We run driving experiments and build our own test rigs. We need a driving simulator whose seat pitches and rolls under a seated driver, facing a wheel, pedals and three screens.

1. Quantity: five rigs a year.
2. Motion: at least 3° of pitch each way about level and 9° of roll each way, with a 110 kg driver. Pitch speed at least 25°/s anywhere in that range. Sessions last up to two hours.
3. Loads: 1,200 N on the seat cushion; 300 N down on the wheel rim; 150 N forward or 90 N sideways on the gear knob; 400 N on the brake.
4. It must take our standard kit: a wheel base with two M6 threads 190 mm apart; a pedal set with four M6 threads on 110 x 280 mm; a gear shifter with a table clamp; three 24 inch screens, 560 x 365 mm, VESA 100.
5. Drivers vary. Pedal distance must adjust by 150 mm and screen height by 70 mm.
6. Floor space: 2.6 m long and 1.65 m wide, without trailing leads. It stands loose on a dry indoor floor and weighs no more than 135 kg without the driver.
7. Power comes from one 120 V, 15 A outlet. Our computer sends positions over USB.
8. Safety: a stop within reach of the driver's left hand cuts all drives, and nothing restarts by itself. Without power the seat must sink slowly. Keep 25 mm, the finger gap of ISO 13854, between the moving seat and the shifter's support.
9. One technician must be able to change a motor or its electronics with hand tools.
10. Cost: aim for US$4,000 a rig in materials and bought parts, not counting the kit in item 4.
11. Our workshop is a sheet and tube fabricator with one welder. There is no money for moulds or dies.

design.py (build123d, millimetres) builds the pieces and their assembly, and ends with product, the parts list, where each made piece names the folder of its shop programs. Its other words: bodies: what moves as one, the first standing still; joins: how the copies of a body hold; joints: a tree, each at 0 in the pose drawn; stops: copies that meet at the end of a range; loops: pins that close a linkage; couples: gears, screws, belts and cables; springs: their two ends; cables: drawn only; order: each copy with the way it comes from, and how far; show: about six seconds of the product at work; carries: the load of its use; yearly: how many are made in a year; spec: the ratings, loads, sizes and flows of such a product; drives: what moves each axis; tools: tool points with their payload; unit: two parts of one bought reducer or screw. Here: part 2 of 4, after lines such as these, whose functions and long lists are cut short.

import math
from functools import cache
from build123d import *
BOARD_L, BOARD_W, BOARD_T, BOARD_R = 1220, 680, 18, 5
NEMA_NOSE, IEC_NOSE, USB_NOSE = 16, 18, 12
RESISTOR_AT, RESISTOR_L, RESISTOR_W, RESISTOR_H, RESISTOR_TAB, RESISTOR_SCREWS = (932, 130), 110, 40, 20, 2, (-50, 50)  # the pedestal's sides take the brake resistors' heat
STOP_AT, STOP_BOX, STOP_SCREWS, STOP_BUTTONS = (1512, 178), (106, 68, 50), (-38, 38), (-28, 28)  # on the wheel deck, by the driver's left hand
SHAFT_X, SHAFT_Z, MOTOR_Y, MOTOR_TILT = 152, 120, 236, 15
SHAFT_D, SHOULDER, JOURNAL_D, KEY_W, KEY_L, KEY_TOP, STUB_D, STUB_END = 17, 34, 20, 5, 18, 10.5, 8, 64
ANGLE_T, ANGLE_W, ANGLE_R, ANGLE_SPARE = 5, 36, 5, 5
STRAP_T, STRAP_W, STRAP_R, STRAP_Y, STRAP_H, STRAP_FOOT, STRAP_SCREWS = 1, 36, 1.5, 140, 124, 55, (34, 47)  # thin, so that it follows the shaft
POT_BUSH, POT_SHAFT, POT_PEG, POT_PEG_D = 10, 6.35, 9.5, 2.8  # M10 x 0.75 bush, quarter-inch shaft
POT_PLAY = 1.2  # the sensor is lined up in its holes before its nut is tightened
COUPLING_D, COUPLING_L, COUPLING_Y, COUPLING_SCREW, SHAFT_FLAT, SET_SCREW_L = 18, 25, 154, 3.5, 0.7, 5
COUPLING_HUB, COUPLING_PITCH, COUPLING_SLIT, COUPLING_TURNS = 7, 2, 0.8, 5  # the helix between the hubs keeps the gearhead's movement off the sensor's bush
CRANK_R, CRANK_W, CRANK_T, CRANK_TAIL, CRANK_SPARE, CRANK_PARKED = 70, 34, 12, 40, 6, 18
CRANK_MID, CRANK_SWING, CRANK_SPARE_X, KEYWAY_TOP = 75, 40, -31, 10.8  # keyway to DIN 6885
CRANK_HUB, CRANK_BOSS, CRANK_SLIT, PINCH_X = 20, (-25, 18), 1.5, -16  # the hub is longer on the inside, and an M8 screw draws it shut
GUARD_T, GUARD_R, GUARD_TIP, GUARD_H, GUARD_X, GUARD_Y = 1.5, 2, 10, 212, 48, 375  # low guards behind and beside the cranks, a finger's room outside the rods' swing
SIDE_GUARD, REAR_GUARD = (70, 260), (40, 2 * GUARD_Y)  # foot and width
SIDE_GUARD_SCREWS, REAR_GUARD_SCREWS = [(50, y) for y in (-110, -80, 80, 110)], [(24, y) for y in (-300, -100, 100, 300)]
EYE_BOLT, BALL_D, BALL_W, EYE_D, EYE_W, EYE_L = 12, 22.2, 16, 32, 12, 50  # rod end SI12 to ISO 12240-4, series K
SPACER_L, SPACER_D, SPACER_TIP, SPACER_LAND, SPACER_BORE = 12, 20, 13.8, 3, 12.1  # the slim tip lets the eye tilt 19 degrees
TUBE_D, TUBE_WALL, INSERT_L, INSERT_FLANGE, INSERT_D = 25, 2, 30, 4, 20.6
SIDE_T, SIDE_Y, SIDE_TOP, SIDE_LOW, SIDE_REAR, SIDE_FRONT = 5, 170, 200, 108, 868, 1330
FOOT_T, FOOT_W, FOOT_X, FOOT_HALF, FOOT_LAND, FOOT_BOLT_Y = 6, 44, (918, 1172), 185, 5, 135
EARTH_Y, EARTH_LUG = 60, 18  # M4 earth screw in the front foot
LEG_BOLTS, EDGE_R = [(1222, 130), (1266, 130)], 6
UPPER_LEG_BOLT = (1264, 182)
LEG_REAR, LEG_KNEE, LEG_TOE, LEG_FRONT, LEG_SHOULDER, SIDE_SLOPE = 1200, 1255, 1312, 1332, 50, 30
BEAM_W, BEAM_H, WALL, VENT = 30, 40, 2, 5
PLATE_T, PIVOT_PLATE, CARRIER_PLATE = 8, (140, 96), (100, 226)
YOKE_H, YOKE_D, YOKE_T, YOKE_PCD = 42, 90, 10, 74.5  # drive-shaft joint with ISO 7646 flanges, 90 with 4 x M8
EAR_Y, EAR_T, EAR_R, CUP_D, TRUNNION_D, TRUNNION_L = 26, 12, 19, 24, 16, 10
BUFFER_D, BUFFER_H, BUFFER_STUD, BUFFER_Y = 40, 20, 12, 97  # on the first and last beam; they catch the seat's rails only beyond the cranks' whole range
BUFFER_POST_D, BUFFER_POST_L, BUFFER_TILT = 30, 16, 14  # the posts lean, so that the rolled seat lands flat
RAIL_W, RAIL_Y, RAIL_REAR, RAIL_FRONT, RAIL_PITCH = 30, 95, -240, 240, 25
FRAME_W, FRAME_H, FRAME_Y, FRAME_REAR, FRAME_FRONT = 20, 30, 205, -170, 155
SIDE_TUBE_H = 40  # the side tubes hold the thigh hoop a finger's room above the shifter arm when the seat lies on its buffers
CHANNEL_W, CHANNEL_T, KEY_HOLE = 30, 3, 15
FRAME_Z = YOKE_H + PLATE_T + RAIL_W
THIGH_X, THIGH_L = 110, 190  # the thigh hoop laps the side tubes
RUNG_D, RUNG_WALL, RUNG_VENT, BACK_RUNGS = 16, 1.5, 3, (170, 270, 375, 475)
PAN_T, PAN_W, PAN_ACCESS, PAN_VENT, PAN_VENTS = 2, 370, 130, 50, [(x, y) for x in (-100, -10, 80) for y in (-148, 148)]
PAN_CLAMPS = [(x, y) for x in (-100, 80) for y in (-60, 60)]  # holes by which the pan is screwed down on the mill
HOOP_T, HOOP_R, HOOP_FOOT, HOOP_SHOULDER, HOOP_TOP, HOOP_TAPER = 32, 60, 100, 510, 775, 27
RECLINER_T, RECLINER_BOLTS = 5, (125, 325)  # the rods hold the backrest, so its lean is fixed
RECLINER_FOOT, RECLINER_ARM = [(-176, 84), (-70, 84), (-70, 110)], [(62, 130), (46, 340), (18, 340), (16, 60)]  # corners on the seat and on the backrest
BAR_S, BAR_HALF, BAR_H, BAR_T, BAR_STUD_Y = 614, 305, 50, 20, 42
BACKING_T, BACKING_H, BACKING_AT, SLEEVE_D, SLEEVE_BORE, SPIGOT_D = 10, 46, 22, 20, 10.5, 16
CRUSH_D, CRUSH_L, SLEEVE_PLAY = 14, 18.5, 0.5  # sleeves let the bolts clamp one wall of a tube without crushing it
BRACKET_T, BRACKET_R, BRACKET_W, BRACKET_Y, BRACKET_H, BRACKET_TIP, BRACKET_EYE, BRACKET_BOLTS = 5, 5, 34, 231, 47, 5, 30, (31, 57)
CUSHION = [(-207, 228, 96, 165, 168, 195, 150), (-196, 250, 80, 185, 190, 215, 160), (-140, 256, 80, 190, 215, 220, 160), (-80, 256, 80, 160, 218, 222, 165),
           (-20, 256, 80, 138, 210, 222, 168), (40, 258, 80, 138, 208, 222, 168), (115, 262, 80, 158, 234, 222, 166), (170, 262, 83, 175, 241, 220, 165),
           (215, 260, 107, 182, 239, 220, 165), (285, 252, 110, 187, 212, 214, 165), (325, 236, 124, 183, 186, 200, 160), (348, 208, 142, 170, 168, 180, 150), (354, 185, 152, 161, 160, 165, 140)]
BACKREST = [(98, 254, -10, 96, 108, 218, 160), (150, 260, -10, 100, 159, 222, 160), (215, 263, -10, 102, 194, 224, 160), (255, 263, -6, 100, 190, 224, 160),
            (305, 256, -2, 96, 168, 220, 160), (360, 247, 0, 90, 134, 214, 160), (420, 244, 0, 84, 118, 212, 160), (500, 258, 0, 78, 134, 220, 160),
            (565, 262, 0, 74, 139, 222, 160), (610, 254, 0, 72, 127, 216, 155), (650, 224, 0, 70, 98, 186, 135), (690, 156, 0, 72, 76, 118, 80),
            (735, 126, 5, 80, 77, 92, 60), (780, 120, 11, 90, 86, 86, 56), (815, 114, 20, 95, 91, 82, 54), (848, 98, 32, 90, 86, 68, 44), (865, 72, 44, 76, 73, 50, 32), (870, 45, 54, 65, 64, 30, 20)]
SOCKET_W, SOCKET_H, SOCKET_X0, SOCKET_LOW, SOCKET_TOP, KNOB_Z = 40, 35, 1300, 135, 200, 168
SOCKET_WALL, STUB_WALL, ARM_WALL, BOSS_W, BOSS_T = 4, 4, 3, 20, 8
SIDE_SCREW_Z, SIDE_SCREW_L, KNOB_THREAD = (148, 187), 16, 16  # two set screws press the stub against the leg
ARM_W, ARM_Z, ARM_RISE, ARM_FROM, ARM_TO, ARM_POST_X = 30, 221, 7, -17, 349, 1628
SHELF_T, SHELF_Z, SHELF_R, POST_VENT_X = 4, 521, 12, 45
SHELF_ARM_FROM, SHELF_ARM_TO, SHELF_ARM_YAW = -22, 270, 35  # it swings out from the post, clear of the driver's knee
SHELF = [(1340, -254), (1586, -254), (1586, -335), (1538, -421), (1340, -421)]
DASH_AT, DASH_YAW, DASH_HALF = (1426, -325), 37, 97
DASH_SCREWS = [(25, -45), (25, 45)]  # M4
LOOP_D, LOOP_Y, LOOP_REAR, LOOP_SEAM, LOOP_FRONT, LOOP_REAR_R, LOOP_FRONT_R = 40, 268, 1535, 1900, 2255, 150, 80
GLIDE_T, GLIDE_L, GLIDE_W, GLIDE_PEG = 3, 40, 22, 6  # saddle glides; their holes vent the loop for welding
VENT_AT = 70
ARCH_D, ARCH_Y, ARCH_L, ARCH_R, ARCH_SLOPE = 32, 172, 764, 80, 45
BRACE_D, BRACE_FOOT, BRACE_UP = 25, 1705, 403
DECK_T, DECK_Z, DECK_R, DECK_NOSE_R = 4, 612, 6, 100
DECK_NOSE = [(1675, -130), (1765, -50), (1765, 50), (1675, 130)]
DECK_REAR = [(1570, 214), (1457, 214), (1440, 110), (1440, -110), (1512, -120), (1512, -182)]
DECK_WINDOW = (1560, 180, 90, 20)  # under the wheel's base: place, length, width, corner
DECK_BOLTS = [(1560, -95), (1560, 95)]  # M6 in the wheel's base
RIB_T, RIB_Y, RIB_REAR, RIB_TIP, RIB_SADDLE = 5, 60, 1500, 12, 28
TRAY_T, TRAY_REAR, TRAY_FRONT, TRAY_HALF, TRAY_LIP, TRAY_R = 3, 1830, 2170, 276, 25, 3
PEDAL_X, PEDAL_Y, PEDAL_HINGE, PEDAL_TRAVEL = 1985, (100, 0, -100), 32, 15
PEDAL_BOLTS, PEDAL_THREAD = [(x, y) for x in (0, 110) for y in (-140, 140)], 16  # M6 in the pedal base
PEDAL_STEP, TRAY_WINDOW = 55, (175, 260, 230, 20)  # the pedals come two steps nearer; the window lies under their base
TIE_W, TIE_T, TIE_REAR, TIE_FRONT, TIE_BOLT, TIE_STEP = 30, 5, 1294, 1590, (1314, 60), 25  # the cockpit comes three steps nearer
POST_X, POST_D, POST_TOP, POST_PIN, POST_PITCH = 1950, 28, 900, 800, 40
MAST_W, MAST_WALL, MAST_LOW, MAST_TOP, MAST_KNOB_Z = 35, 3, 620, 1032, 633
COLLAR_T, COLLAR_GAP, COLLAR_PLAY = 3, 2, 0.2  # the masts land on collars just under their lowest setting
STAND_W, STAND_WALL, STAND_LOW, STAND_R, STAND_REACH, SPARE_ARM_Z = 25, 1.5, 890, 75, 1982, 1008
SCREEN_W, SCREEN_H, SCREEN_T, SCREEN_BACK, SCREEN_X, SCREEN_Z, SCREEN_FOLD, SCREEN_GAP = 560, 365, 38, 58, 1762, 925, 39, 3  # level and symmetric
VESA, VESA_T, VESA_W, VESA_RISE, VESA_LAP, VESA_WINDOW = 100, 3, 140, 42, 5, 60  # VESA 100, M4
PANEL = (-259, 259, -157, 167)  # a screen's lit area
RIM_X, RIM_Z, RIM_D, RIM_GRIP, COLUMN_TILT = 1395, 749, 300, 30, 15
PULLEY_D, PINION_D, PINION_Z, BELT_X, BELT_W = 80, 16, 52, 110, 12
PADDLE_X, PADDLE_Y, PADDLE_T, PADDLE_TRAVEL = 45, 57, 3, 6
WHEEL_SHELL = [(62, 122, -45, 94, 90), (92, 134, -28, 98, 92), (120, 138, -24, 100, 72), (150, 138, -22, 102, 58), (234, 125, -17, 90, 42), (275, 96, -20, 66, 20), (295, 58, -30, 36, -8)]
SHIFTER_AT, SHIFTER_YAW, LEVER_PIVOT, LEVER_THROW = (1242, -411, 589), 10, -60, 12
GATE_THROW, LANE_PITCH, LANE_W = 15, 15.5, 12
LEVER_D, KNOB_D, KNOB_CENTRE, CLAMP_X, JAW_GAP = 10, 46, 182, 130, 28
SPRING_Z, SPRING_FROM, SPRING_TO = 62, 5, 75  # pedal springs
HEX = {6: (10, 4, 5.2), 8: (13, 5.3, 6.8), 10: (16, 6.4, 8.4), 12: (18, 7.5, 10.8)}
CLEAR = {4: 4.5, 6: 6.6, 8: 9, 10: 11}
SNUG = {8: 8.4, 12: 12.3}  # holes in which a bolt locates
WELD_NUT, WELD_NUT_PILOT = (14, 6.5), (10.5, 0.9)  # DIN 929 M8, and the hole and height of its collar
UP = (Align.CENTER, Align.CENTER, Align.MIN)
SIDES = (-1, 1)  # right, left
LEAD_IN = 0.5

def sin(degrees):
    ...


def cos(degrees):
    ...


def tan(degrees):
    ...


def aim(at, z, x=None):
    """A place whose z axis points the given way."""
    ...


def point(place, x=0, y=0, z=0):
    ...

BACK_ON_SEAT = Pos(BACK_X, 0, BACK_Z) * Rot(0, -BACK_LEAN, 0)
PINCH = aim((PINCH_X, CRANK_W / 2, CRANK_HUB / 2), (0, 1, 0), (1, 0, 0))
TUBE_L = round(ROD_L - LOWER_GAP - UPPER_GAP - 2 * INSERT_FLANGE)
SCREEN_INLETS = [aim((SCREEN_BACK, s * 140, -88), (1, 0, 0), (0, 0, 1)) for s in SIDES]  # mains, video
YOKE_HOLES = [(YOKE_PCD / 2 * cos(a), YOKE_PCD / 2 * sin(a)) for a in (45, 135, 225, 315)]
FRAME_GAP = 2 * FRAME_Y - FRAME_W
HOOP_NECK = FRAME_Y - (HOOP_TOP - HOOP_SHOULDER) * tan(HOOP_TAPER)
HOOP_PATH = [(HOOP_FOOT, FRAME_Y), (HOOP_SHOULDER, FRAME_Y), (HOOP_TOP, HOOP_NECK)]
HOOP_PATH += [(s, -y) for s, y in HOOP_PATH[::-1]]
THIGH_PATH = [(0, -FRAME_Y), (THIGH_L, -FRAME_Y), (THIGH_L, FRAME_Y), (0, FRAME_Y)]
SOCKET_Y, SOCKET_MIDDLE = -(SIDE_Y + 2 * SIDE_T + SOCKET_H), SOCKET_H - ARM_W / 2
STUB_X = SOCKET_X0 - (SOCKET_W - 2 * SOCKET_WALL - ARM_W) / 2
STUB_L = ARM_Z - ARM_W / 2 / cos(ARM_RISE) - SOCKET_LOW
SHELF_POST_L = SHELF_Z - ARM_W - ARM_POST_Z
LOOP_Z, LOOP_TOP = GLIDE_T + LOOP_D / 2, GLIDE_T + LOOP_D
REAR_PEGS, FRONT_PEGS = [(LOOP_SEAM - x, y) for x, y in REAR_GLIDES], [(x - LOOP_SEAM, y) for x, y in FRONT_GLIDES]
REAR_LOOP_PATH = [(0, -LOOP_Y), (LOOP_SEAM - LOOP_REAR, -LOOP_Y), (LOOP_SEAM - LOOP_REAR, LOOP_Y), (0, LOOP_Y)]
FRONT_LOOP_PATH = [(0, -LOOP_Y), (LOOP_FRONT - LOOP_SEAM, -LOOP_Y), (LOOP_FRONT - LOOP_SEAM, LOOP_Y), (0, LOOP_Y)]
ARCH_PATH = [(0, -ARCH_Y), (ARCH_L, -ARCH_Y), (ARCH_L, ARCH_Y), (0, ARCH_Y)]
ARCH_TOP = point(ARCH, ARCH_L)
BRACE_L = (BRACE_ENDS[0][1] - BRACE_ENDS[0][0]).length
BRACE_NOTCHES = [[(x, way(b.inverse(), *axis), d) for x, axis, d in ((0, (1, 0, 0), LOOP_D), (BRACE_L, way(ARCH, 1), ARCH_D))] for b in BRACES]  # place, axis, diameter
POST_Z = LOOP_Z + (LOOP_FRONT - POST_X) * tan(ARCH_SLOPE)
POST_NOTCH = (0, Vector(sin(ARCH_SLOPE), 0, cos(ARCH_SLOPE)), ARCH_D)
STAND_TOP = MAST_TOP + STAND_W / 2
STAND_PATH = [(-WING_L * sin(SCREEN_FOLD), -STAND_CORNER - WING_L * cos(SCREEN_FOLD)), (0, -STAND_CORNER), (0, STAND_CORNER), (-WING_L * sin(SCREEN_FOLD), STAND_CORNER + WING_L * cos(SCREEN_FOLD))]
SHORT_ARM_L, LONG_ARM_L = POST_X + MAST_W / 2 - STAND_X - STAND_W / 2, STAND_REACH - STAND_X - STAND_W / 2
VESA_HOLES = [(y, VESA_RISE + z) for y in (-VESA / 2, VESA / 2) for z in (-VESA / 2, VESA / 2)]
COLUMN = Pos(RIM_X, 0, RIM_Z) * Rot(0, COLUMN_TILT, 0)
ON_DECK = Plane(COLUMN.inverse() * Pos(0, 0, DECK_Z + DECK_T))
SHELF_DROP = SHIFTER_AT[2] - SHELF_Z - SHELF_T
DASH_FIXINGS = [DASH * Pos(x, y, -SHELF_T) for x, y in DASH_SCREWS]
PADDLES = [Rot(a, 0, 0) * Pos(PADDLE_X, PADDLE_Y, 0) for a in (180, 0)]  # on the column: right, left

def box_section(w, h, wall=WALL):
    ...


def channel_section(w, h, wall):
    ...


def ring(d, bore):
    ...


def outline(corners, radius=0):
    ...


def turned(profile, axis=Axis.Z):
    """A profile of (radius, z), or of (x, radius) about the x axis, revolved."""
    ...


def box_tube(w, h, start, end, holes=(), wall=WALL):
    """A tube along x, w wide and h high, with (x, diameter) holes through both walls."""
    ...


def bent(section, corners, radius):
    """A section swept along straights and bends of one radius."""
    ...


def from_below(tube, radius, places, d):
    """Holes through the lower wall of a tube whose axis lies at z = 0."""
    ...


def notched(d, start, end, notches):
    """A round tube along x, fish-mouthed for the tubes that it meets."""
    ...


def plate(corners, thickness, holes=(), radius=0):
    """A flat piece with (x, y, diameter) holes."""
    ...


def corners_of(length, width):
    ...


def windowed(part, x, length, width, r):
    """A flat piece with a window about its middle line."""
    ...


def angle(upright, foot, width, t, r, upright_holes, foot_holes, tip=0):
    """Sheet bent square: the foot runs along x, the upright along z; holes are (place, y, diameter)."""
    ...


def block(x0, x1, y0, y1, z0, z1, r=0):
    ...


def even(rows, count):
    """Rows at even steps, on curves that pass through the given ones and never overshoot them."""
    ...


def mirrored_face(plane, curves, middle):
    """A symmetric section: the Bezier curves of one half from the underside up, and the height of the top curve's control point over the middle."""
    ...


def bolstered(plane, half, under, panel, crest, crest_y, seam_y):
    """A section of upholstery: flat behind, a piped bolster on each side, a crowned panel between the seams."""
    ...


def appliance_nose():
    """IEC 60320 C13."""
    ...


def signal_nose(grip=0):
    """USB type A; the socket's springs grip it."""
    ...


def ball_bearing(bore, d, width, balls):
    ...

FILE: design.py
STRAP_HOLES = ([(SHAFT_Z - BOARD_T, 0, POT_BUSH + POT_PLAY), (SHAFT_Z - BOARD_T - POT_PEG, 0, POT_PEG_D + POT_PLAY), (30, 0, ANGLE_SPARE), (55, 0, ANGLE_SPARE)],
               [(x, 0, CLEAR[4]) for x in STRAP_SCREWS])


@cache
def make_sensor_strap():
    return angle(STRAP_H, STRAP_FOOT, STRAP_W, STRAP_T, STRAP_R, *STRAP_HOLES)


def crank_guard(foot, width, screws):
    return angle(GUARD_H, foot, width, GUARD_T, GUARD_R, [], [(x, y, CLEAR[4]) for x, y in screws], GUARD_TIP)


@cache
def make_side_guard():
    return crank_guard(*SIDE_GUARD, SIDE_GUARD_SCREWS)


@cache
def make_rear_guard():
    return crank_guard(*REAR_GUARD, REAR_GUARD_SCREWS)


@cache
def make_sensor():
    """The potentiometer's body; z = 0 bears on the strap, and a peg keeps it from turning."""
    with BuildPart() as p:
        add(turned([(0, -19), (10, -19), (11, -18), (11, 0), (POT_BUSH / 2, 0), (POT_BUSH / 2, 9), (POT_SHAFT / 2 + 0.03, 9), (POT_SHAFT / 2 + 0.03, -5), (5.05, -5), (5.05, -8.1), (0, -8.1)]))
        with Locations((POT_PEG, 0, 0)):
            Cylinder(POT_PEG_D / 2, 0.8, align=UP)
        for y in (-4, 0, 4):
            add(block(10, 17, y - 1, y + 1, -14, -13.4))
    return p.part


@cache
def make_sensor_shaft():
    with BuildPart() as p:
        add(turned([(0, -8.05), (5, -8.05), (5, -5.05), (POT_SHAFT / 2 - 0.01, -5.05), (POT_SHAFT / 2 - 0.01, 28), (0, 28)]))
        add(block(-POT_SHAFT, SHAFT_FLAT - POT_SHAFT / 2, -POT_SHAFT, POT_SHAFT, 13, 28), mode=Mode.SUBTRACT)
    return p.part


@cache
def make_coupling():
    """A beam coupling; its bore is relieved under the helix, so that only the hubs hold the shafts."""
    r, rise = COUPLING_D / 2, COUPLING_PITCH * COUPLING_TURNS
    start = (COUPLING_L - rise) / 2
    with BuildPart() as p:
        add(turned([(POT_SHAFT / 2, 0), (r - LEAD_IN, 0), (r, LEAD_IN), (r, COUPLING_L - LEAD_IN), (r - LEAD_IN, COUPLING_L), (STUB_D / 2, COUPLING_L), (STUB_D / 2, COUPLING_HUB), (POT_SHAFT / 2, COUPLING_HUB)]))
        with Locations(*[aim((-r, 0, z), (-1, 0, 0)) for z in (COUPLING_SCREW, COUPLING_L - COUPLING_SCREW)]):
            Hole(2, r)
        with BuildLine() as helix:
            Helix(COUPLING_PITCH, rise, r, center=(0, 0, start))
        with BuildSketch(Plane.XZ), Locations(((r + STUB_D / 2) / 2, start)):
            Rectangle(r - STUB_D / 2 + 1, COUPLING_SLIT)
        sweep(path=helix.line, is_frenet=True, mode=Mode.SUBTRACT)
    return p.part


# ---- Crank and pushrod
def crank_outline():
    with BuildSketch() as s:
        Polygon((-CRANK_TAIL, -CRANK_W / 2), (CRANK_R, -CRANK_W / 2), (CRANK_R, CRANK_W / 2), (-CRANK_TAIL, CRANK_W / 2), align=None)
        fillet(s.vertices().group_by(Axis.X)[0], 3)
        with Locations((CRANK_R, 0)):
            Circle(CRANK_W / 2)
    return s.sketch


@cache
def make_crank():
    """The boss meets the shaft's shoulder at z = 0."""
    with BuildPart() as p:
        extrude(Plane.XY.offset(CRANK_HUB - CRANK_T) * crank_outline(), CRANK_T, dir=(0, 0, 1))
        add(block(*CRANK_BOSS, -CRANK_W / 2, CRANK_W / 2, 0, CRANK_HUB))
        with Locations(aim((0, 0, 0), (0, 0, -1))):
            CounterSinkHole(SHAFT_D / 2, SHAFT_D / 2 + LEAD_IN, counter_sink_angle=90)
        with BuildSketch():
            Rectangle(KEYWAY_TOP, KEY_W, align=(Align.MIN, Align.CENTER))
            Rectangle(CRANK_TAIL, CRANK_SLIT, align=(Align.MAX, Align.CENTER))
            for x, d in ((CRANK_R, EYE_BOLT), (CRANK_SPARE_X, CRANK_SPARE)):
                with Locations((x, 0)):
                    Circle(d / 2)
        extrude(amount=CRANK_HUB, mode=Mode.SUBTRACT)
        with Locations(PINCH):
            CounterBoreHole(4, CLEAR[8] / 2, CRANK_W / 2)
    return p.part


@cache
def make_cone_spacer():
    return turned([(SPACER_BORE / 2, LEAD_IN), (SPACER_BORE / 2 + LEAD_IN, 0), (SPACER_D / 2, 0), (SPACER_D / 2, SPACER_LAND), (SPACER_TIP / 2, SPACER_L - SPACER_LAND), (SPACER_TIP / 2, SPACER_L), (SPACER_BORE / 2, SPACER_L)])


@cache
def make_rod_end():
    """The eye's axis is y; the shank points along z."""
    with BuildPart() as p:
        Cylinder(EYE_D / 2, EYE_W, rotation=(90, 0, 0))
        fillet(p.edges().filter_by(GeomType.CIRCLE), 2)
        add(turned([(0, 13), (6, 13), (8.75, 22), (8.75, EYE_L - 8), (11, EYE_L - 6.5), (11, EYE_L), (EYE_BOLT / 2, EYE_L), (EYE_BOLT / 2, EYE_L - 22), (0, EYE_L - 22)]))
        for y in (-12, 9.5):
            add(block(-12, 12, y, y + 2.5, EYE_L - 9, EYE_L), mode=Mode.SUBTRACT)
        Sphere(BALL_D / 2 + 0.04, rotation=(90, 0, 0), mode=Mode.SUBTRACT)
    return p.part


@cache
def make_rod_end_ball():
    with BuildPart() as p:
        Sphere(BALL_D / 2)
        Box(BALL_D + 1, BALL_D + 1, BALL_W, mode=Mode.INTERSECT)
        Cylinder(EYE_BOLT / 2 + 0.02, BALL_D, mode=Mode.SUBTRACT)
    return p.part


@cache
def make_pushrod_tube():
    with BuildPart() as p:
        extrude(ring(TUBE_D, TUBE_D - 2 * TUBE_WALL), TUBE_L)
    return p.part


@cache
def make_tube_insert():
    bore, r = EYE_BOLT / 2, INSERT_D / 2
    return turned([(bore, 0), (TUBE_D / 2 - LEAD_IN, 0), (TUBE_D / 2, LEAD_IN), (TUBE_D / 2, INSERT_FLANGE), (r, INSERT_FLANGE), (r, INSERT_L - 2 * LEAD_IN), (r - 2 * LEAD_IN, INSERT_L), (bore, INSERT_L)])


# ---- Pedestal
RESISTOR_HOLES = [(RESISTOR_AT[0] + x, RESISTOR_AT[1]) for x in RESISTOR_SCREWS]


@cache
def make_pedestal_side():
    sole = BOARD_T + FOOT_T
    (heel, instep), (ball, toe) = [(x - FOOT_W / 2 + FOOT_LAND, x + FOOT_W / 2 - FOOT_LAND) for x in FOOT_X]
    corners = [(SIDE_REAR, SIDE_TOP), (SIDE_REAR, SIDE_LOW), (heel, sole), (instep, sole), (instep + SIDE_SLOPE, SIDE_LOW), (ball - SIDE_SLOPE, SIDE_LOW), (ball, sole), (toe, sole),
               (LEG_REAR, SIDE_LOW), (SIDE_FRONT, SIDE_LOW), (SIDE_FRONT, SIDE_TOP)]
    holes = [(x, z, CLEAR[8]) for x, z in (*LEG_BOLTS, UPPER_LEG_BOLT)] + [(x, z, 4) for x, z in RESISTOR_HOLES]
    return plate(corners, SIDE_T, holes, SIDE_T)


@cache
def make_front_leg():
    corners = [(LEG_REAR, SIDE_LOW), (LEG_KNEE, SIDE_LOW), (LEG_TOE, 0), (LEG_FRONT, 0), (LEG_FRONT, SIDE_TOP), (LEG_REAR + LEG_SHOULDER, SIDE_TOP), (LEG_REAR, SIDE_TOP - LEG_SHOULDER)]
    return plate(corners, SIDE_T, [(x, z, CLEAR[8]) for x, z in (*LEG_BOLTS, UPPER_LEG_BOLT, TIE_BOLT)], EDGE_R)


@cache
def make_pedestal_foot():
    return plate(corners_of(FOOT_W, 2 * FOOT_HALF), FOOT_T, [(0, s * FOOT_BOLT_Y, CLEAR[8]) for s in SIDES] + [(0, EARTH_Y, 4)], EDGE_R)


BEAM_VENT = [(SIDE_Y - 30, VENT)]


@cache
def make_pedestal_beam():
    return box_tube(BEAM_W, BEAM_H, -SIDE_Y, SIDE_Y, BEAM_VENT)


@cache
def make_pivot_plate():
    return plate(corners_of(*PIVOT_PLATE), PLATE_T, [(x, y, SNUG[8]) for x, y in YOKE_HOLES], EDGE_R)


@cache
def make_buffer_post():
    """The buffer sits on x = 0; the other end is cut to the lean."""
    with BuildPart() as p:
        extrude(Plane.YZ * ring(BUFFER_POST_D, 8), 2 * BUFFER_POST_L)
        split(bisect_by=Plane((BUFFER_POST_L, 0, 0), z_dir=(cos(BUFFER_TILT), -sin(BUFFER_TILT), 0)), keep=Keep.BOTTOM)
    return p.part


@cache
def make_buffer():
    return turned([*shank(8, BUFFER_STUD), (BUFFER_D / 2, 0), (BUFFER_D / 2, BUFFER_H - 1), (BUFFER_D / 2 - 1, BUFFER_H), (0, BUFFER_H)])


# ---- Universal joint: one bought unit
@cache
def make_flange_yoke():
    """The cross turns about y; the flange lies below."""
    with BuildPart() as p:
        with BuildSketch(Plane.XZ):
            Polygon((-EAR_R - 1, YOKE_T - YOKE_H), (EAR_R + 1, YOKE_T - YOKE_H), (EAR_R, 0), (-EAR_R, 0), align=None)
            Circle(EAR_R)
            Circle(CUP_D / 2, mode=Mode.SUBTRACT)
        extrude(amount=EAR_Y + EAR_T, both=True)
        Box(YOKE_D, 2 * EAR_Y, 2 * YOKE_H, mode=Mode.SUBTRACT)
        with BuildSketch(Plane.XY.offset(-YOKE_H)):
            Circle(YOKE_D / 2)
            with Locations(*YOKE_HOLES):
                Circle(4, mode=Mode.SUBTRACT)
        extrude(amount=YOKE_T)
    return p.part


@cache
def make_joint_cross():
    with BuildPart() as p:
        Cylinder(17, 26)
        for turn in ((90, 0, 0), (0, 90, 0)):
            Cylinder(10.5, 2 * EAR_Y - 0.2, rotation=turn)
            Cylinder(TRUNNION_D / 2 - 0.02, 2 * (EAR_Y + TRUNNION_L) - 0.1, rotation=turn)
    return p.part


@cache
def make_needle_cup():
    return turned([(TRUNNION_D / 2, 0), (CUP_D / 2, 0), (CUP_D / 2, EAR_T), (0, EAR_T), (0, TRUNNION_L), (TRUNNION_D / 2, TRUNNION_L)])


# ---- Seat carrier and frame, under the upholstery
@cache
def make_carrier_plate():
    return plate(corners_of(*CARRIER_PLATE), PLATE_T, [(x, y, SNUG[8]) for x, y in YOKE_HOLES], EDGE_R)


RAIL_HOLES = [(x - k * RAIL_PITCH, CLEAR[8]) for x in (FRAME_REAR, FRAME_FRONT) for k in range(3)]  # the seat goes back two steps to bring a driver's weight over the pivot


@cache
def make_carrier_rail():
    """The seat's screws pass the lower wall and bear on the upper one."""
    with BuildPart() as p:
        add(box_tube(RAIL_W, RAIL_W, RAIL_REAR, RAIL_FRONT, RAIL_HOLES))
        with Locations(*[aim((x, 0, -RAIL_W / 2), (0, 0, -1)) for x, _ in RAIL_HOLES]):
            Hole(KEY_HOLE / 2, 2 * WALL)
    return p.part


@cache
def make_seat_channel():
    with BuildPart() as p:
        extrude(Plane.YZ * channel_section(CHANNEL_W, FRAME_H, CHANNEL_T), FRAME_GAP / 2, both=True)
        with Locations(*[(s * RAIL_Y, 0, CHANNEL_T) for s in SIDES]):
            Hole(WELD_NUT_PILOT[0] / 2, CHANNEL_T)
    return p.part


@cache
def make_seat_side_tube():
    return box_tube(FRAME_W, SIDE_TUBE_H, FRAME_REAR - CHANNEL_W / 2, FRAME_FRONT + CHANNEL_W / 2)


@cache
def make_thigh_hoop():
    return bent(box_section(FRAME_W, FRAME_H), THIGH_PATH, HOOP_R)


@cache
def make_seat_pan():
    """It lies on the rails between the channels; the pivot's screws are reached through its middle."""
    rear, front = FRAME_REAR + CHANNEL_W / 2, FRAME_FRONT - CHANNEL_W / 2
    corners = [(rear, -PAN_W / 2), (front, -PAN_W / 2), (front, PAN_W / 2), (rear, PAN_W / 2)]
    return plate(corners, PAN_T, [(0, 0, PAN_ACCESS)] + [(x, y, PAN_VENT) for x, y in PAN_VENTS] + [(x, y, CLEAR[6]) for x, y in PAN_CLAMPS], EDGE_R)


@cache
def make_back_rung():
    with BuildPart() as p:
        extrude(Plane.YZ * ring(RUNG_D, RUNG_D - 2 * RUNG_WALL), FRAME_GAP / 2, both=True)
    return from_below(p.part, RUNG_D / 2, [(VENT_AT - FRAME_GAP / 2, 0)], RUNG_VENT)


def on_back(t, s):
    """A point of the backrest's frame, as the seat's x and z."""
    at = point(BACK_ON_SEAT, t, 0, s)
    return at.X, at.Z


@cache
def make_recliner_plate():
    corners = RECLINER_FOOT + [on_back(t, s) for t, s in RECLINER_ARM]
    return plate(corners, RECLINER_T, [(*on_back(HOOP_T, s), SNUG[8]) for s in RECLINER_BOLTS], RECLINER_T)


@cache
def make_back_hoop():
    with BuildPart() as p:
        add(bent(box_section(FRAME_W, FRAME_H), HOOP_PATH, HOOP_R))
        with Locations(*[aim((s, 0, 0), (0, 1, 0)) for s in RECLINER_BOLTS]):
            Cylinder(SNUG[8] / 2, 3 * FRAME_Y, mode=Mode.SUBTRACT)
            Cylinder((CRUSH_D + SLEEVE_PLAY) / 2, 2 * FRAME_Y, mode=Mode.SUBTRACT)
    return p.part


@cache
def make_crush_sleeve():
    with BuildPart() as p:
        extrude(ring(CRUSH_D, SNUG[8]), CRUSH_L)
    return p.part


@cache
def make_backing_plate():
    half = lambda s: FRAME_Y - (s - HOOP_SHOULDER) * tan(HOOP_TAPER) - FRAME_W / 2 / cos(HOOP_TAPER)
    low, high = BAR_S - BACKING_H / 2, BAR_S + BACKING_H / 2
    return plate([(low, -half(low)), (high, -half(high)), (high, half(high)), (low, half(low))], BACKING_T, [(BAR_S, s * BAR_STUD_Y, 10) for s in SIDES])

@cache
def make_shoulder_sleeve():
    """It spans the foam; its spigot passes the bar's front wall and props the rear one."""
    bore, end = SLEEVE_BORE / 2, BACKING_AT + BAR_T - WALL
    return turned([(bore, 0), (SLEEVE_D / 2, 0), (SLEEVE_D / 2, BACKING_AT), (SPIGOT_D / 2, BACKING_AT), (SPIGOT_D / 2, end - LEAD_IN), (SPIGOT_D / 2 - LEAD_IN, end), (bore, end)])


BAR_HOLES = [(s * BAR_STUD_Y, CLEAR[10]) for s in SIDES] + [(s * (BRACKET_Y + x), CLEAR[8]) for s in SIDES for x in BRACKET_BOLTS]
BAR_SLEEVE_HOLES = [(x, (SPIGOT_D if d == CLEAR[10] else CRUSH_D) + SLEEVE_PLAY) for x, d in BAR_HOLES]


@cache
def make_shoulder_bar():
    with BuildPart() as p:
        add(box_tube(BAR_H, BAR_T, -BAR_HALF, BAR_HALF, BAR_HOLES))
        for x, d in BAR_SLEEVE_HOLES:
            with Locations(aim((x, 0, -BAR_T / 2), (0, 0, -1))):
                Hole(d / 2, 2 * WALL)
    return p.part


BRACKET_HOLES = [(BRACKET_EYE, 0, SNUG[12])], [(x, 0, CLEAR[8]) for x in BRACKET_BOLTS]


@cache
def make_rod_bracket():
    return angle(BRACKET_H, BAR_HALF - BRACKET_Y, BRACKET_W, BRACKET_T, BRACKET_R, *BRACKET_HOLES, BRACKET_TIP)


@cache
def make_cushion():
    """Foam in a sewn cover; it drops over the frame and the recliner plates."""
    outer = FRAME_Y + FRAME_W / 2
    with BuildPart() as p:
        loft([bolstered(Plane.YZ.offset(x), *row) for x, *row in even(CUSHION, 26)])
        with Locations(BACK_ON_SEAT):
            add(block(-80, 112, -300, 300, BACKREST[0][0] - 1, 300), mode=Mode.SUBTRACT)
        with BuildSketch(Plane.XY.offset(FRAME_Z - 10)) as room:
            with Locations(((FRAME_REAR + FRAME_FRONT) / 2, 0)):
                Rectangle(FRAME_FRONT - FRAME_REAR + CHANNEL_W + 1, 2 * outer + 1)
        extrude(amount=10 + PAN_T, mode=Mode.SUBTRACT)
        with BuildSketch(Plane.XY.offset(FRAME_Z)):
            add(room.sketch_local)
            offset(amount=-CHANNEL_W - 1, kind=Kind.INTERSECTION, mode=Mode.SUBTRACT)
        extrude(amount=SIDE_TUBE_H, mode=Mode.SUBTRACT)
        with BuildSketch(Plane.XY.offset(FRAME_Z - 10)):
            for grow, mode in ((FRAME_W / 2 + 0.5, Mode.ADD), (-FRAME_W / 2 - 0.5, Mode.SUBTRACT)):
                with Locations((THIGH_X + THIGH_L + grow, 0)):
                    RectangleRounded(2 * THIGH_L, 2 * (FRAME_Y + grow), HOOP_R + grow, align=(Align.MAX, Align.CENTER), mode=mode)
            split(bisect_by=Plane.YZ.offset(THIGH_X - 0.5))
        extrude(amount=10 + SIDE_TUBE_H + FRAME_H, mode=Mode.SUBTRACT)
        # Ahead of the frame the underside is level with the thigh hoop's, a finger's room above the shifter arm
        add(block(FRAME_FRONT + CHANNEL_W / 2 + 8, CUSHION[-1][0] + 1, -300, 300, FRAME_Z - 10, FRAME_Z + SIDE_TUBE_H), mode=Mode.SUBTRACT)
        for y in (outer - 0.5, -outer - RECLINER_T - 0.5):
            add(block(-201, -68, y, y + RECLINER_T + 1, FRAME_Z - 10, 260), mode=Mode.SUBTRACT)
    return p.part


@cache
def make_backrest():
    """Foam in a sewn cover; it slides down over the hoop."""
    foot, outer = BACKREST[0][0] - 1, FRAME_Y + FRAME_W / 2 + 0.5
    pocket = [(outer, foot), (outer, HOOP_SHOULDER + 4), (HOOP_NECK + 7, HOOP_TOP + FRAME_W / 2)]
    with BuildPart() as p:
        loft([bolstered(Plane((0, 0, s), x_dir=(0, 1, 0), z_dir=(0, 0, -1)), *row) for s, *row in even(BACKREST, 36)])
        extrude(Plane.YZ.offset(HOOP_T) * outline(pocket + [(-y, s) for y, s in pocket[::-1]]), FRAME_H / 2, both=True, mode=Mode.SUBTRACT)
        for y in (178, -229):
            add(block(12, 70, y, y + 51, foot, RECLINER_BOLTS[1] + 18), mode=Mode.SUBTRACT)
        with Locations(*[aim((HOOP_T, s * BAR_STUD_Y, BAR_S), (-1, 0, 0)) for s in SIDES]):
            Cylinder(SLEEVE_D / 2 + 0.5, 2 * HOOP_T, align=UP, mode=Mode.SUBTRACT)
        with Locations(BACK_ON_SEAT.inverse()):
            add(block(-232, -196, -16, 16, 198, 250, 4))
    return p.part


@cache
def make_lumbar_knob():
    return turned([(0, 0), (3, 0), (3, 18), (14, 18), (15, 20), (15, 30), (13, 32), (0, 32)])


# ---- Shifter arm
@cache
def make_arm_socket():
    """A channel that the right leg closes."""
    with BuildPart() as p:
        extrude(Plane.YZ * channel_section(SOCKET_W, SOCKET_H, SOCKET_WALL), SOCKET_TOP - SOCKET_LOW)
        with Locations(aim((KNOB_Z - SOCKET_LOW, SOCKET_W / 2, SOCKET_MIDDLE), (0, 1, 0))):
            Hole(CLEAR[8] / 2, 2 * SOCKET_WALL)
        with Locations(*[aim((z - SOCKET_LOW, STUB_X - SOCKET_X0, 0), (0, 0, -1)) for z in SIDE_SCREW_Z]):
            Hole(CLEAR[8] / 2, 2 * SOCKET_WALL)
    return p.part


@cache
def make_knob_boss():
    """It gives a knob or set screw one diameter of thread."""
    return plate(corners_of(BOSS_W, BOSS_W), BOSS_T, [(0, 0, 8)], 3)


def mitred(length, wall):
    """A length of the arm's tube, one end cut to the arm's rise."""
    with BuildPart() as p:
        add(box_tube(ARM_W, ARM_W, 0, length + ARM_W, wall=wall))
        split(bisect_by=Plane((length, 0, 0), z_dir=(cos(ARM_RISE), -sin(ARM_RISE), 0)), keep=Keep.BOTTOM)
    return p.part


@cache
def make_arm_stub():
    return mitred(STUB_L, STUB_WALL)


@cache
def make_shifter_arm():
    return box_tube(ARM_W, ARM_W, ARM_FROM, ARM_TO, wall=ARM_WALL)


@cache
def make_shelf_post():
    with BuildPart() as p:
        add(mitred(SHELF_POST_L, ARM_WALL))
        with Locations((POST_VENT_X, 0, ARM_W / 2)):
            Hole(VENT / 2, 2 * ARM_WALL)
    return p.part


@cache
def make_shelf_arm():
    return box_tube(ARM_W, ARM_W, SHELF_ARM_FROM, SHELF_ARM_TO)


@cache
def make_shelf():
    return plate(SHELF[::-1], SHELF_T, [(f.position.X, f.position.Y, CLEAR[4]) for f in DASH_FIXINGS], SHELF_R)


@cache
def make_star_knob():
    """M8 x 16; z = 0 is the face of its hub."""
    with BuildPart() as p:
        with BuildSketch(Plane.XY.offset(8)):
            Circle(21)
            with PolarLocations(24, 5):
                Circle(9, mode=Mode.SUBTRACT)
        extrude(amount=12)
        add(turned([*shank(8, KNOB_THREAD), (9, 0), (9, 8), (0, 8)]))
    return p.part


# ---- Cockpit
@cache
def make_rear_loop():
    return from_below(bent(ring(LOOP_D, LOOP_D - 2 * WALL), REAR_LOOP_PATH, LOOP_REAR_R), LOOP_D / 2, REAR_PEGS, GLIDE_PEG)


@cache
def make_front_loop():
    return from_below(bent(ring(LOOP_D, LOOP_D - 2 * WALL), FRONT_LOOP_PATH, LOOP_FRONT_R), LOOP_D / 2, FRONT_PEGS, GLIDE_PEG)


@cache
def make_glide():
    """A saddle for the loop's tube, with a split peg whose barb catches inside the wall; z = 0 is the floor."""
    r, catch = GLIDE_PEG / 2, GLIDE_T + WALL + 0.5
    with BuildPart() as p:
        with BuildSketch():
            RectangleRounded(GLIDE_L, GLIDE_W, 4)
        extrude(amount=GLIDE_T + 3)
        with Locations((0, 0, LOOP_Z)):
            Cylinder(LOOP_D / 2, 2 * GLIDE_L, rotation=(0, 90, 0), mode=Mode.SUBTRACT)
        add(turned([(0, 1), (r - 0.1, 1), (r - 0.1, catch), (r + 0.4, catch), (r - 1, catch + 5), (0, catch + 5)]))
        with Locations((0, 0, 1)):
            Box(2, 2 * GLIDE_PEG, LOOP_Z, align=UP, mode=Mode.SUBTRACT)
    return p.part


@cache
def make_wheel_arch():
    with BuildPart() as p:
        add(from_below(bent(ring(ARCH_D, ARCH_D - 2 * WALL), ARCH_PATH, ARCH_R), ARCH_D / 2, [(VENT_AT, ARCH_Y)], VENT))
        Cylinder(LOOP_D / 2, 3 * ARCH_Y, rotation=(90, 0, 0), mode=Mode.SUBTRACT)
    return p.part


@cache
def make_right_brace():
    return from_below(notched(BRACE_D, 0, BRACE_L, BRACE_NOTCHES[0]), BRACE_D / 2, [(VENT_AT, 0)], VENT)


@cache
def make_left_brace():
    return from_below(notched(BRACE_D, 0, BRACE_L, BRACE_NOTCHES[1]), BRACE_D / 2, [(VENT_AT, 0)], VENT)


@cache
def make_deck_rib():
    x, z = ARCH_TOP.X, ARCH_TOP.Z
    with BuildPart() as p:
        add(plate([(RIB_REAR, DECK_Z), (RIB_REAR, DECK_Z - RIB_TIP), (x - RIB_SADDLE, z), (x + RIB_SADDLE, z), (x + RIB_SADDLE, DECK_Z)], RIB_T, radius=2))
        with Locations((x, z, RIB_T)):
            Hole(ARCH_D / 2)
    return p.part


@cache
def make_wheel_deck():
    with BuildPart() as p:
        with BuildSketch() as s:
            Polygon(*DECK_NOSE, *DECK_REAR, align=None)
            fillet(s.vertices().sort_by(Axis.X)[:len(DECK_REAR)], DECK_R)
            fillet(s.vertices().sort_by(Axis.X)[-len(DECK_NOSE):], DECK_NOSE_R)
            with Locations(*DECK_BOLTS):
                Circle(CLEAR[6] / 2, mode=Mode.SUBTRACT)
            with Locations(*[(STOP_AT[0] + x, STOP_AT[1]) for x in STOP_SCREWS]):
                Circle(CLEAR[4] / 2, mode=Mode.SUBTRACT)
        extrude(amount=DECK_T)
    return windowed(p.part, *DECK_WINDOW)


TRAY_HOLES = sorted({(TRAY_FRONT - PEDAL_X - x + k * PEDAL_STEP, y, CLEAR[6]) for x, y in PEDAL_BOLTS for k in range(3)})


@cache
def make_pedal_tray():
    return windowed(angle(TRAY_LIP, TRAY_FRONT - TRAY_REAR, 2 * TRAY_HALF, TRAY_T, TRAY_R, [], TRAY_HOLES), *TRAY_WINDOW)


TIE_HOLES = [(TIE_BOLT[0] - TIE_REAR + k * TIE_STEP, 0, TIE_BOLT[1] - LOOP_TOP) for k in range(4)]


@cache
def make_tie_bar():
    """Angle section; it keeps the cockpit from sliding away under the brake."""
    with BuildPart() as p:
        extrude(Plane.YZ * outline([(0, 0), (TIE_W, 0), (TIE_W, TIE_T), (TIE_T, TIE_T), (TIE_T, TIE_W), (0, TIE_W)]), TIE_FRONT - TIE_REAR)
        with Locations(*[aim(at, (0, 1, 0)) for at in TIE_HOLES]):
            Cylinder(CLEAR[8] / 2, 3 * TIE_T, mode=Mode.SUBTRACT)
    return p.part


POST_HOLES = [(POST_PIN - POST_Z + k * POST_PITCH, SNUG[8]) for k in (-1, 0, 1)]
MAST_HOLES = [(POST_PIN - MAST_LOW, SNUG[8])]
MAST_KNOB = aim((MAST_KNOB_Z - MAST_LOW, MAST_W / 2, 0), (0, 1, 0), (1, 0, 0))


@cache
def make_stand_post():
    with BuildPart() as p:
        add(notched(POST_D, 0, POST_TOP - POST_Z, [POST_NOTCH]))
        for x, d in POST_HOLES:
            with Locations((x, 0, 0)):
                Cylinder(d / 2, 2 * POST_D, mode=Mode.SUBTRACT)
    return p.part


@cache
def make_post_collar():
    return plate(corners_of(MAST_W, MAST_W), COLLAR_T, [(0, 0, POST_D + COLLAR_PLAY)], MAST_WALL + 1)


@cache
def make_stand_mast():
    """The bolt sets its height; the knob takes up its play on the post."""
    with BuildPart() as p:
        add(box_tube(MAST_W, MAST_W, 0, MAST_TOP - MAST_LOW, MAST_HOLES, MAST_WALL))
        with Locations(MAST_KNOB):
            Hole(CLEAR[8] / 2, 2 * MAST_WALL)
    return p.part


@cache
def make_short_stand_arm():
    return box_tube(STAND_W, STAND_W, 0, SHORT_ARM_L, wall=STAND_WALL)


@cache
def make_long_stand_arm():
    return box_tube(STAND_W, STAND_W, 0, LONG_ARM_L, wall=STAND_WALL)


@cache
def make_screen_rail():
    return bent(box_section(STAND_W, STAND_W, STAND_WALL), STAND_PATH, STAND_R)


@cache
def make_screen_plate():
    low, high = STAND_LOW - SCREEN_Z - VESA_LAP, STAND_TOP - SCREEN_Z + VESA_LAP
    return plate([(-VESA_W / 2, low), (VESA_W / 2, low), (VESA_W / 2, high), (-VESA_W / 2, high)], VESA_T, [(y, z, CLEAR[4]) for y, z in VESA_HOLES] + [(0, VESA_RISE, VESA_WINDOW)], EDGE_R)


# ---- Screens and cameras; x = 0 is the front face
@cache
def make_screen():
    with BuildPart() as p:
        add(block(0, SCREEN_T, -SCREEN_W / 2, SCREEN_W / 2, -SCREEN_H / 2, SCREEN_H / 2, 4))
        loft([Plane.YZ.offset(x) * outline(corners_of(w, h), 30) for x, w, h in ((SCREEN_T, 470, 300), (SCREEN_BACK, 380, 240))])
        add(block(0, 4, *PANEL), mode=Mode.SUBTRACT)
        with BuildSketch(Plane.YZ.offset(SCREEN_BACK)):
            with Locations(*VESA_HOLES):
                Circle(2)
            with Locations((-130, 85), (130, 85)), GridLocations(10, 1, 9, 1):
                Rectangle(3, 30)
        extrude(amount=-10, mode=Mode.SUBTRACT)
        for inlet, nose, depth in zip(SCREEN_INLETS, (appliance_nose(), signal_nose(0.04)), (IEC_NOSE, USB_NOSE)):
            extrude(inlet * nose, depth + 1, dir=(-1, 0, 0), mode=Mode.SUBTRACT)
        with Locations(aim((0, -245, -170), (-1, 0, 0))):
            Cylinder(4, 1, align=UP)
    return p.part


@cache
def make_screen_panel():
    return block(2, 4, *PANEL)


def screen_clip(reach):
    """The sprung clip that sits astride a screen's top edge."""
    with BuildPart() as p:
        extrude(Plane.XZ * outline([(-4, -12), (0, -12), (0, 0), (SCREEN_T, 0), (SCREEN_T, -25), (SCREEN_T + 5, -25), (reach, 2), (reach, 9), (-4, 9)]), 18, both=True)
    return p.part


@cache
def make_head_tracker():
    with BuildPart() as p:
        add(screen_clip(55))
        add(block(-16, 4, -12, 12, 4, 36, 3))
        add(block(-40, 0, -26, 26, 32, 66, 6))
        add(block(-2, 22, -9, 9, 38, 56, 4))
        with Locations(aim((-40, 0, 49), (-1, 0, 0))):
            Hole(9, 2)
    return p.part


@cache
def make_webcam():
    with BuildPart() as p:
        add(screen_clip(60))
        add(block(-28, 0, -8, 8, 3, 17, 3))
        add(block(-42, -24, -36, 36, -8, 30, 7))
        with Locations(aim((-42, 0, 11), (-1, 0, 0))):
            Hole(7, 2)
    return p.part


# ---- Steering wheel: one bought unit; its own x runs down the column from the rim
def humped(x, half, ledge, hump, top, wall=0):
    half, ledge, hump, top, under = half - wall, ledge - wall, hump - wall, top - wall, -150
    curves = [[(half, under), (half, ledge - 14)], [(half, ledge - 14), (half, ledge - 2), (half - 4, ledge), (hump, ledge + 3)],
              [(hump, ledge + 3), (hump, 0.5 * (ledge + top)), (0.75 * hump, top - 0.14 * (top - ledge)), (0.3 * hump, top - 0.03 * (top - ledge))]]
    return mirrored_face(Plane.YZ.offset(x), curves, top + 0.02 * (top - ledge))


@cache
def wheel_shell_body(wall):
    rows = [(WHEEL_SHELL[0][0] + wall, *WHEEL_SHELL[0][1:]), *WHEEL_SHELL[1:-1], (WHEEL_SHELL[-1][0] - wall, *WHEEL_SHELL[-1][1:])]
    with BuildPart() as p:
        loft([humped(*row, wall) for row in even(rows, 14)])
        split(bisect_by=ON_DECK.offset(wall))
    return p.part


@cache
def motor_cover_body(wall):
    with BuildPart() as p:
        with BuildSketch(Plane.YZ.offset(100 + wall)):
            with Locations((0, 46)):
                RectangleRounded(92 - 2 * wall, 90 - 2 * wall, 32 - wall)
        extrude(amount=223 - 2 * wall)
        fillet(p.edges().group_by(Axis.X)[-1], 16 - wall)
    return p.part


DECK_INSERTS = [COLUMN.inverse() * Pos(x, y, DECK_Z + DECK_T) for x, y in DECK_BOLTS]


@cache
def make_wheel_shell():
    with BuildPart() as p:
        add(wheel_shell_body(0))
        add(wheel_shell_body(3), mode=Mode.SUBTRACT)
        add(motor_cover_body(0), mode=Mode.SUBTRACT)
        add(turned([(52, 9), (52, 46), (62, 56), (75, 56), (75, 9)], Axis.X))
        add(turned([(52, 0), (52, 17.5), (62, 17.5), (62, 9), (80, 9), (80, 0)], Axis.X), mode=Mode.SUBTRACT)
        with Locations(*DECK_INSERTS):
            Cylinder(8, 18, align=UP)
            Cylinder(3, 14, align=UP, mode=Mode.SUBTRACT)
        with Locations(*PADDLES):
            add(block(-7, 19, -7, 11, -16, 16, 2))
            Cylinder(4.1, 20.2, mode=Mode.SUBTRACT)
            Cylinder(2.05, 28, mode=Mode.SUBTRACT)
        for paddle in PADDLES:
            extrude(paddle * fan_of(20, PADDLE_T / 2, -PADDLE_TRAVEL, 0), 10.1, both=True, mode=Mode.SUBTRACT)
    return p.part


@cache
def make_wheel_motor_cover():
    with BuildPart() as p:
        add(motor_cover_body(0))
        add(motor_cover_body(2.5), mode=Mode.SUBTRACT)
        add(wheel_shell_body(3), mode=Mode.SUBTRACT)
        with BuildSketch(Plane.XZ):
            with Locations((220, 68)), GridLocations(12, 1, 6, 1):
                SlotOverall(30, 4, rotation=62)
        extrude(amount=50, both=True, mode=Mode.SUBTRACT)
    return p.part


@cache
def make_wheel_chassis():
    with BuildPart() as p:
        extrude(Plane.YZ.offset(130) * outline([(-80, -130), (80, -130), (80, -10), (34, 20), (34, 74), (20, 84), (-20, 84), (-34, 74), (-34, 20), (-80, -10)]), 3)
        add(turned([(133, 0), (133, 21), (170, 21), (170, 0)], Axis.X))
        add(turned([(129, 0), (129, 9), (155, 9), (155, 17.5), (166, 17.5), (166, 0)], Axis.X), mode=Mode.SUBTRACT)
        with Locations(aim((130, 0, PINION_Z), (1, 0, 0))):
            Cylinder(9, 10, mode=Mode.SUBTRACT)
        split(bisect_by=ON_DECK.offset(3))
    return p.part


@cache
def make_column_bearing():
    return ball_bearing(17, 35, 10, 9)  # 6003


@cache
def make_steering_column():
    r = PULLEY_D / 2
    return turned([(36, 0), (36, 14), (51.9, 14), (51.9, 8.5), (BELT_X - 2, 8.5), (BELT_X - 2, r), (BELT_X + BELT_W + 2, r), (BELT_X + BELT_W + 2, 8.5), (165, 8.5), (165, 0)], Axis.X)


@cache
def make_wheel_rim():
    r = (RIM_D - RIM_GRIP) / 2
    with BuildPart() as p:
        Torus(r, RIM_GRIP / 2, rotation=(0, 90, 0))
        add(turned([(-14, 0), (-14, 30), (-8, 42), (10, 46), (24, 44), (36, 30), (36, 0)], Axis.X))
        with BuildSketch(Plane.YZ.offset(-4)):
            Polygon((-r, -12), (-55, -26), (-20, -60), (-13, -r), (13, -r), (20, -60), (55, -26), (r, -12), (r, 16), (45, 28), (-45, 28), (-r, 16), align=None)
        extrude(amount=12)
        with BuildSketch(Plane.YZ.offset(-4)):
            with Locations((-82, 2), (82, 2)), PolarLocations(13, 4):
                Circle(4.5)
        extrude(amount=-3)
    return p.part


@cache
def make_shift_paddle():
    """It turns about z."""
    with BuildPart() as p:
        with BuildSketch(Plane.YZ):
            with Locations((-PADDLE_Y, 0)):
                add(ring(250, 190))
                with Locations((100, 0)):
                    Rectangle(110, 156, mode=Mode.INTERSECT)
                with Locations((88, 0)):
                    Rectangle(32, 36)
            Rectangle(20, 20, align=(Align.MIN, Align.CENTER))
        extrude(amount=PADDLE_T / 2, both=True)
        Cylinder(4, 20)
        Cylinder(2, 27)
    return p.part


@cache
def make_wheel_motor():
    return turned([(133, 3.03), (133, 28), (215, 28), (218, 25), (218, 0), (212, 0), (212, 3.03), (205, 3.03), (205, 17), (140, 17), (140, 3.03)], Axis.X)


@cache
def make_wheel_rotor():
    r = PINION_D / 2
    return turned([(BELT_X - 2, 0), (BELT_X - 2, r), (BELT_X + BELT_W + 2, r), (BELT_X + BELT_W + 2, 3), (140.1, 3), (140.1, 16.5), (204.9, 16.5), (204.9, 3), (211, 3), (211, 0)], Axis.X)


@cache
def make_wheel_belt():
    slope = math.degrees(math.asin((PULLEY_D - PINION_D) / 2 / PINION_Z))
    with BuildPart() as p:
        with BuildSketch(Plane.YZ.offset(BELT_X)):
            for grow, mode in ((1.5, Mode.ADD), (0.02, Mode.SUBTRACT)):
                big, small = PULLEY_D / 2 + grow, PINION_D / 2 + grow
                Circle(big, mode=mode)
                with Locations((0, PINION_Z)):
                    Circle(small, mode=mode)
                Polygon((big * cos(slope), big * sin(slope)), (small * cos(slope), PINION_Z + small * sin(slope)), (-small * cos(slope), PINION_Z + small * sin(slope)), (-big * cos(slope), big * sin(slope)), align=None, mode=mode)
        extrude(amount=BELT_W)
    return p.part


@cache
def make_wheel_fan():
    with BuildPart() as p:
        with BuildSketch(Plane.YZ.offset(218)):
            RectangleRounded(40, 40, 3)
            Circle(18.5, mode=Mode.SUBTRACT)
            Circle(9)
            with PolarLocations(13.5, 7):
                Rectangle(12, 4, rotation=25)
        extrude(amount=10)
    return p.part


@cache
def make_wheel_board():
    with BuildPart() as p:
        add(block(133, 215, -75, 75, -45, -43.4))
        add(block(175, 189, -7, 7, -43.4, -41.8))
        add(block(200, 210, 30, 60, -43.4, -35))
        with Locations((150, -55, -43.4), (165, -55, -43.4)):
            Cylinder(6, 20, align=UP)
    return p.part


# ---- Pedals and shifter: bought units
def fan_of(reach, half, start, end):
    """The room that a bar of that half thickness sweeps about the origin, between two leans from upright."""
    edge = lambda lean, side, r: (r * sin(lean) + side * half * cos(lean), r * cos(lean) - side * half * sin(lean))
    return outline([edge(start, -1, 0), edge(end, 1, 0), edge(end, 1, reach), edge(start, -1, reach)])


@cache
def make_pedal_base():
    with BuildPart() as p:
        extrude(Plane.XZ * outline([(-210, 0), (170, 0), (170, 6), (-25, 6), (-25, 16), (-205, 12)]), 185, both=True)
        extrude(Plane.XZ * outline([(-25, 6), (165, 6), (165, 30), (120, 60), (-18, 60), (-25, 50)]), 155, both=True)
        for y in PEDAL_Y:
            with Locations((0, y, PEDAL_HINGE)):
                add(block(SPRING_TO, SPRING_TO + 30, -18, 18, 20, SPRING_Z + 16, 3))
                with Locations(aim((SPRING_TO, 0, SPRING_Z), (-1, 0, 0))):
                    Cylinder(6, 10, align=UP)
                Cylinder(12.2, 20.2, rotation=(90, 0, 0), mode=Mode.SUBTRACT)
                Cylinder(4.05, 40, rotation=(90, 0, 0), mode=Mode.SUBTRACT)
            extrude(Plane.XZ.offset(-y) * Pos(0, PEDAL_HINGE) * fan_of(50, 5, 0, PEDAL_TRAVEL), 10.1, both=True, mode=Mode.SUBTRACT)
        with Locations(*PEDAL_BOLTS):
            Cylinder(3, PEDAL_THREAD, align=UP, mode=Mode.SUBTRACT)
    return p.part


@cache
def make_pedal_arm():
    with BuildPart() as p:
        add(block(-5, 5, -10, 10, 0, 150))
        Cylinder(12, 20, rotation=(90, 0, 0))
        Cylinder(4, 38, rotation=(90, 0, 0))
        with Locations(aim((SPRING_FROM, 0, SPRING_Z), (1, 0, 0))):
            Cylinder(6, 8, align=UP)
    return p.part


def pedal_pad(width, low, high, columns, rows):
    with BuildPart() as p:
        with BuildSketch(Plane.YZ.offset(-10)):
            edge = [(0.3 * width, low), (width / 2, low + 24), (width / 2, high)]
            add(outline(edge + [(-y, z) for y, z in edge[::-1]], 8))
            with Locations((0, (low + high) / 2)):
                with GridLocations(19, 20, columns, rows):
                    Circle(3.5, mode=Mode.SUBTRACT)
        extrude(amount=5)
    return p.part


@cache
def make_pedal_pad():
    return pedal_pad(72, 78, 172, 3, 4)


@cache
def make_throttle_pad():
    return pedal_pad(58, 36, 176, 2, 6)


@cache
def make_pedal_spring():
    with BuildPart() as p:
        extrude(ring(20, 14), SPRING_TO - SPRING_FROM)
    return p.part


def lever_room(half):
    """What the gear lever sweeps, along its lanes and across them."""
    with BuildPart() as p:
        extrude(Plane.XZ * Pos(0, LEVER_PIVOT) * fan_of(70, half, -LEVER_THROW, LEVER_THROW), 40, both=True)
        extrude(Plane.YZ * Pos(0, LEVER_PIVOT) * fan_of(70, half, -GATE_THROW, GATE_THROW), 40, both=True, mode=Mode.INTERSECT)
    return p.part


@cache
def make_shifter_body():
    jaw = -SHELF_DROP - SHELF_T - JAW_GAP
    with BuildPart() as p:
        add(turned([(0, -4), (52, -4), (55, -8), (55, -22), (44, -30), (0, -30)]))
        add(block(30, 150, -24, 24, -30, -10, 4))
        add(block(104, 150, -20, 20, -SHELF_DROP, -26))
        add(block(78, 94, -16, 16, jaw - 12, -26))
        add(block(78, 148, -16, 16, jaw - 12, jaw))
        with Locations((CLAMP_X, 0, jaw)):
            Hole(4, 12.5)
        add(lever_room(LEVER_D / 2), mode=Mode.SUBTRACT)
    return p.part


@cache
def make_shifter_drum():
    with BuildPart() as p:
        add(turned([(0, -30), (41, -30), (37, -100), (33, -104), (0, -104)]))
        with Locations((0, 0, -66)), PolarLocations(40, 6):
            Box(5, 14, 50, mode=Mode.SUBTRACT)
        add(lever_room(LEVER_D / 2 + 0.3), mode=Mode.SUBTRACT)
        with Locations((0, 0, LEVER_PIVOT)):
            Cylinder(16, 30.2, rotation=(0, 90, 0), mode=Mode.SUBTRACT)
            Cylinder(4.05, 46.2, rotation=(0, 90, 0), mode=Mode.SUBTRACT)
    return p.part


@cache
def make_shifter_gimbal():
    """It swings across the gate, and the lever swings in it along a lane."""
    with BuildPart() as p:
        Box(30, 26, 14)
        Cylinder(4, 46, rotation=(0, 90, 0))
        Box(21, 12.2, 14, mode=Mode.SUBTRACT)
        Cylinder(3.05, 26, rotation=(90, 0, 0), mode=Mode.SUBTRACT)
    return p.part


@cache
def make_shifter_gate():
    with BuildPart() as p:
        with BuildSketch(Plane.XY.offset(-4)):
            Circle(50)
            with GridLocations(1, LANE_PITCH, 1, 3):
                SlotOverall(54, LANE_W, mode=Mode.SUBTRACT)
            SlotOverall(60, LANE_W, rotation=90, mode=Mode.SUBTRACT)
        extrude(amount=4)
        with PolarLocations(42, 4, 45):
            Cylinder(3, 1.5, align=UP)
    return p.part


@cache
def make_gear_lever():
    with BuildPart() as p:
        Cylinder(9, 12, rotation=(90, 0, 0))
        Cylinder(3, 25, rotation=(90, 0, 0))
        Cylinder(LEVER_D / 2, KNOB_CENTRE, align=UP)
        with Locations((0, 0, KNOB_CENTRE)):
            Sphere(KNOB_D / 2, arc_size1=0, align=UP)
    return p.part

@cache
def make_gear_knob():
    with BuildPart() as p:
        with BuildSketch(Plane.XZ):
            with BuildLine():
                Polyline((KNOB_D / 2, 0), (LEVER_D / 2, 0), (LEVER_D / 2, -46), (9, -46), (9, -36))
                Bezier((9, -36), (9, -22), (KNOB_D / 2, -18), (KNOB_D / 2, 0))
            make_face()
        revolve(axis=Axis.Z)
    return p.part


@cache
def make_clamp_screw():
    """The shifter's table clamp; z = 0 bears on the shelf."""
    with BuildPart() as p:
        with BuildSketch(Plane.XY.offset(-100)):
            Circle(24)
            with PolarLocations(27, 5):
                Circle(10, mode=Mode.SUBTRACT)
        extrude(amount=13)
        add(turned([(0, 0), (11, 0), (11, -4), (4, -6), (4, -76), (9, -76), (9, -88), (0, -88)]))
    return p.part


@cache
def make_dash_box():
    """A button and display box that leans back on the shelf."""
    with BuildPart() as p:
        extrude(Plane.XZ * outline([(-12, 0), (60, 0), (60, 98), (22, 106)], 15), DASH_HALF, both=True)
        fillet(p.faces().filter_by(Axis.Y).edges(), 12)
        with BuildSketch(Plane((4, 0, 50), x_dir=(0, -1, 0), z_dir=(-106, 0, 34))):
            RectangleRounded(156, 60, 4)
        extrude(amount=-1.5, mode=Mode.SUBTRACT)
        add(block(41, 42.5, 14 - DASH_HALF, DASH_HALF - 14, 98, 110), mode=Mode.SUBTRACT)  # the seam of its top
        for x, y, r in ((36, -2, 14), (48, -24, 9)):
            with Locations((x, y, 101)):
                Torus(r, 2.5, rotation=(0, 90, 0))
        with Locations(*DASH_SCREWS):
            Cylinder(2, 9, align=UP, mode=Mode.SUBTRACT)
    return p.part


# ---- Standard parts
def hexagon(d, low, high, flats=None):
    flats = flats or HEX[d][0]
    with BuildPart() as p:
        with BuildSketch(Plane.XY.offset(low)):
            RegularPolygon(flats / 2, 6, major_radius=False)
        extrude(amount=high - low)
        add(turned([(0, low), (flats / 2, low), (0.6 * flats, low + 0.08 * flats), (0.6 * flats, high - 0.08 * flats), (flats / 2, high), (0, high)]), mode=Mode.INTERSECT)
    return p.part


def shank(d, length):
    return [(0, -length), (d / 2 - 0.6, -length), (d / 2, 0.6 - length), (d / 2, 0)]
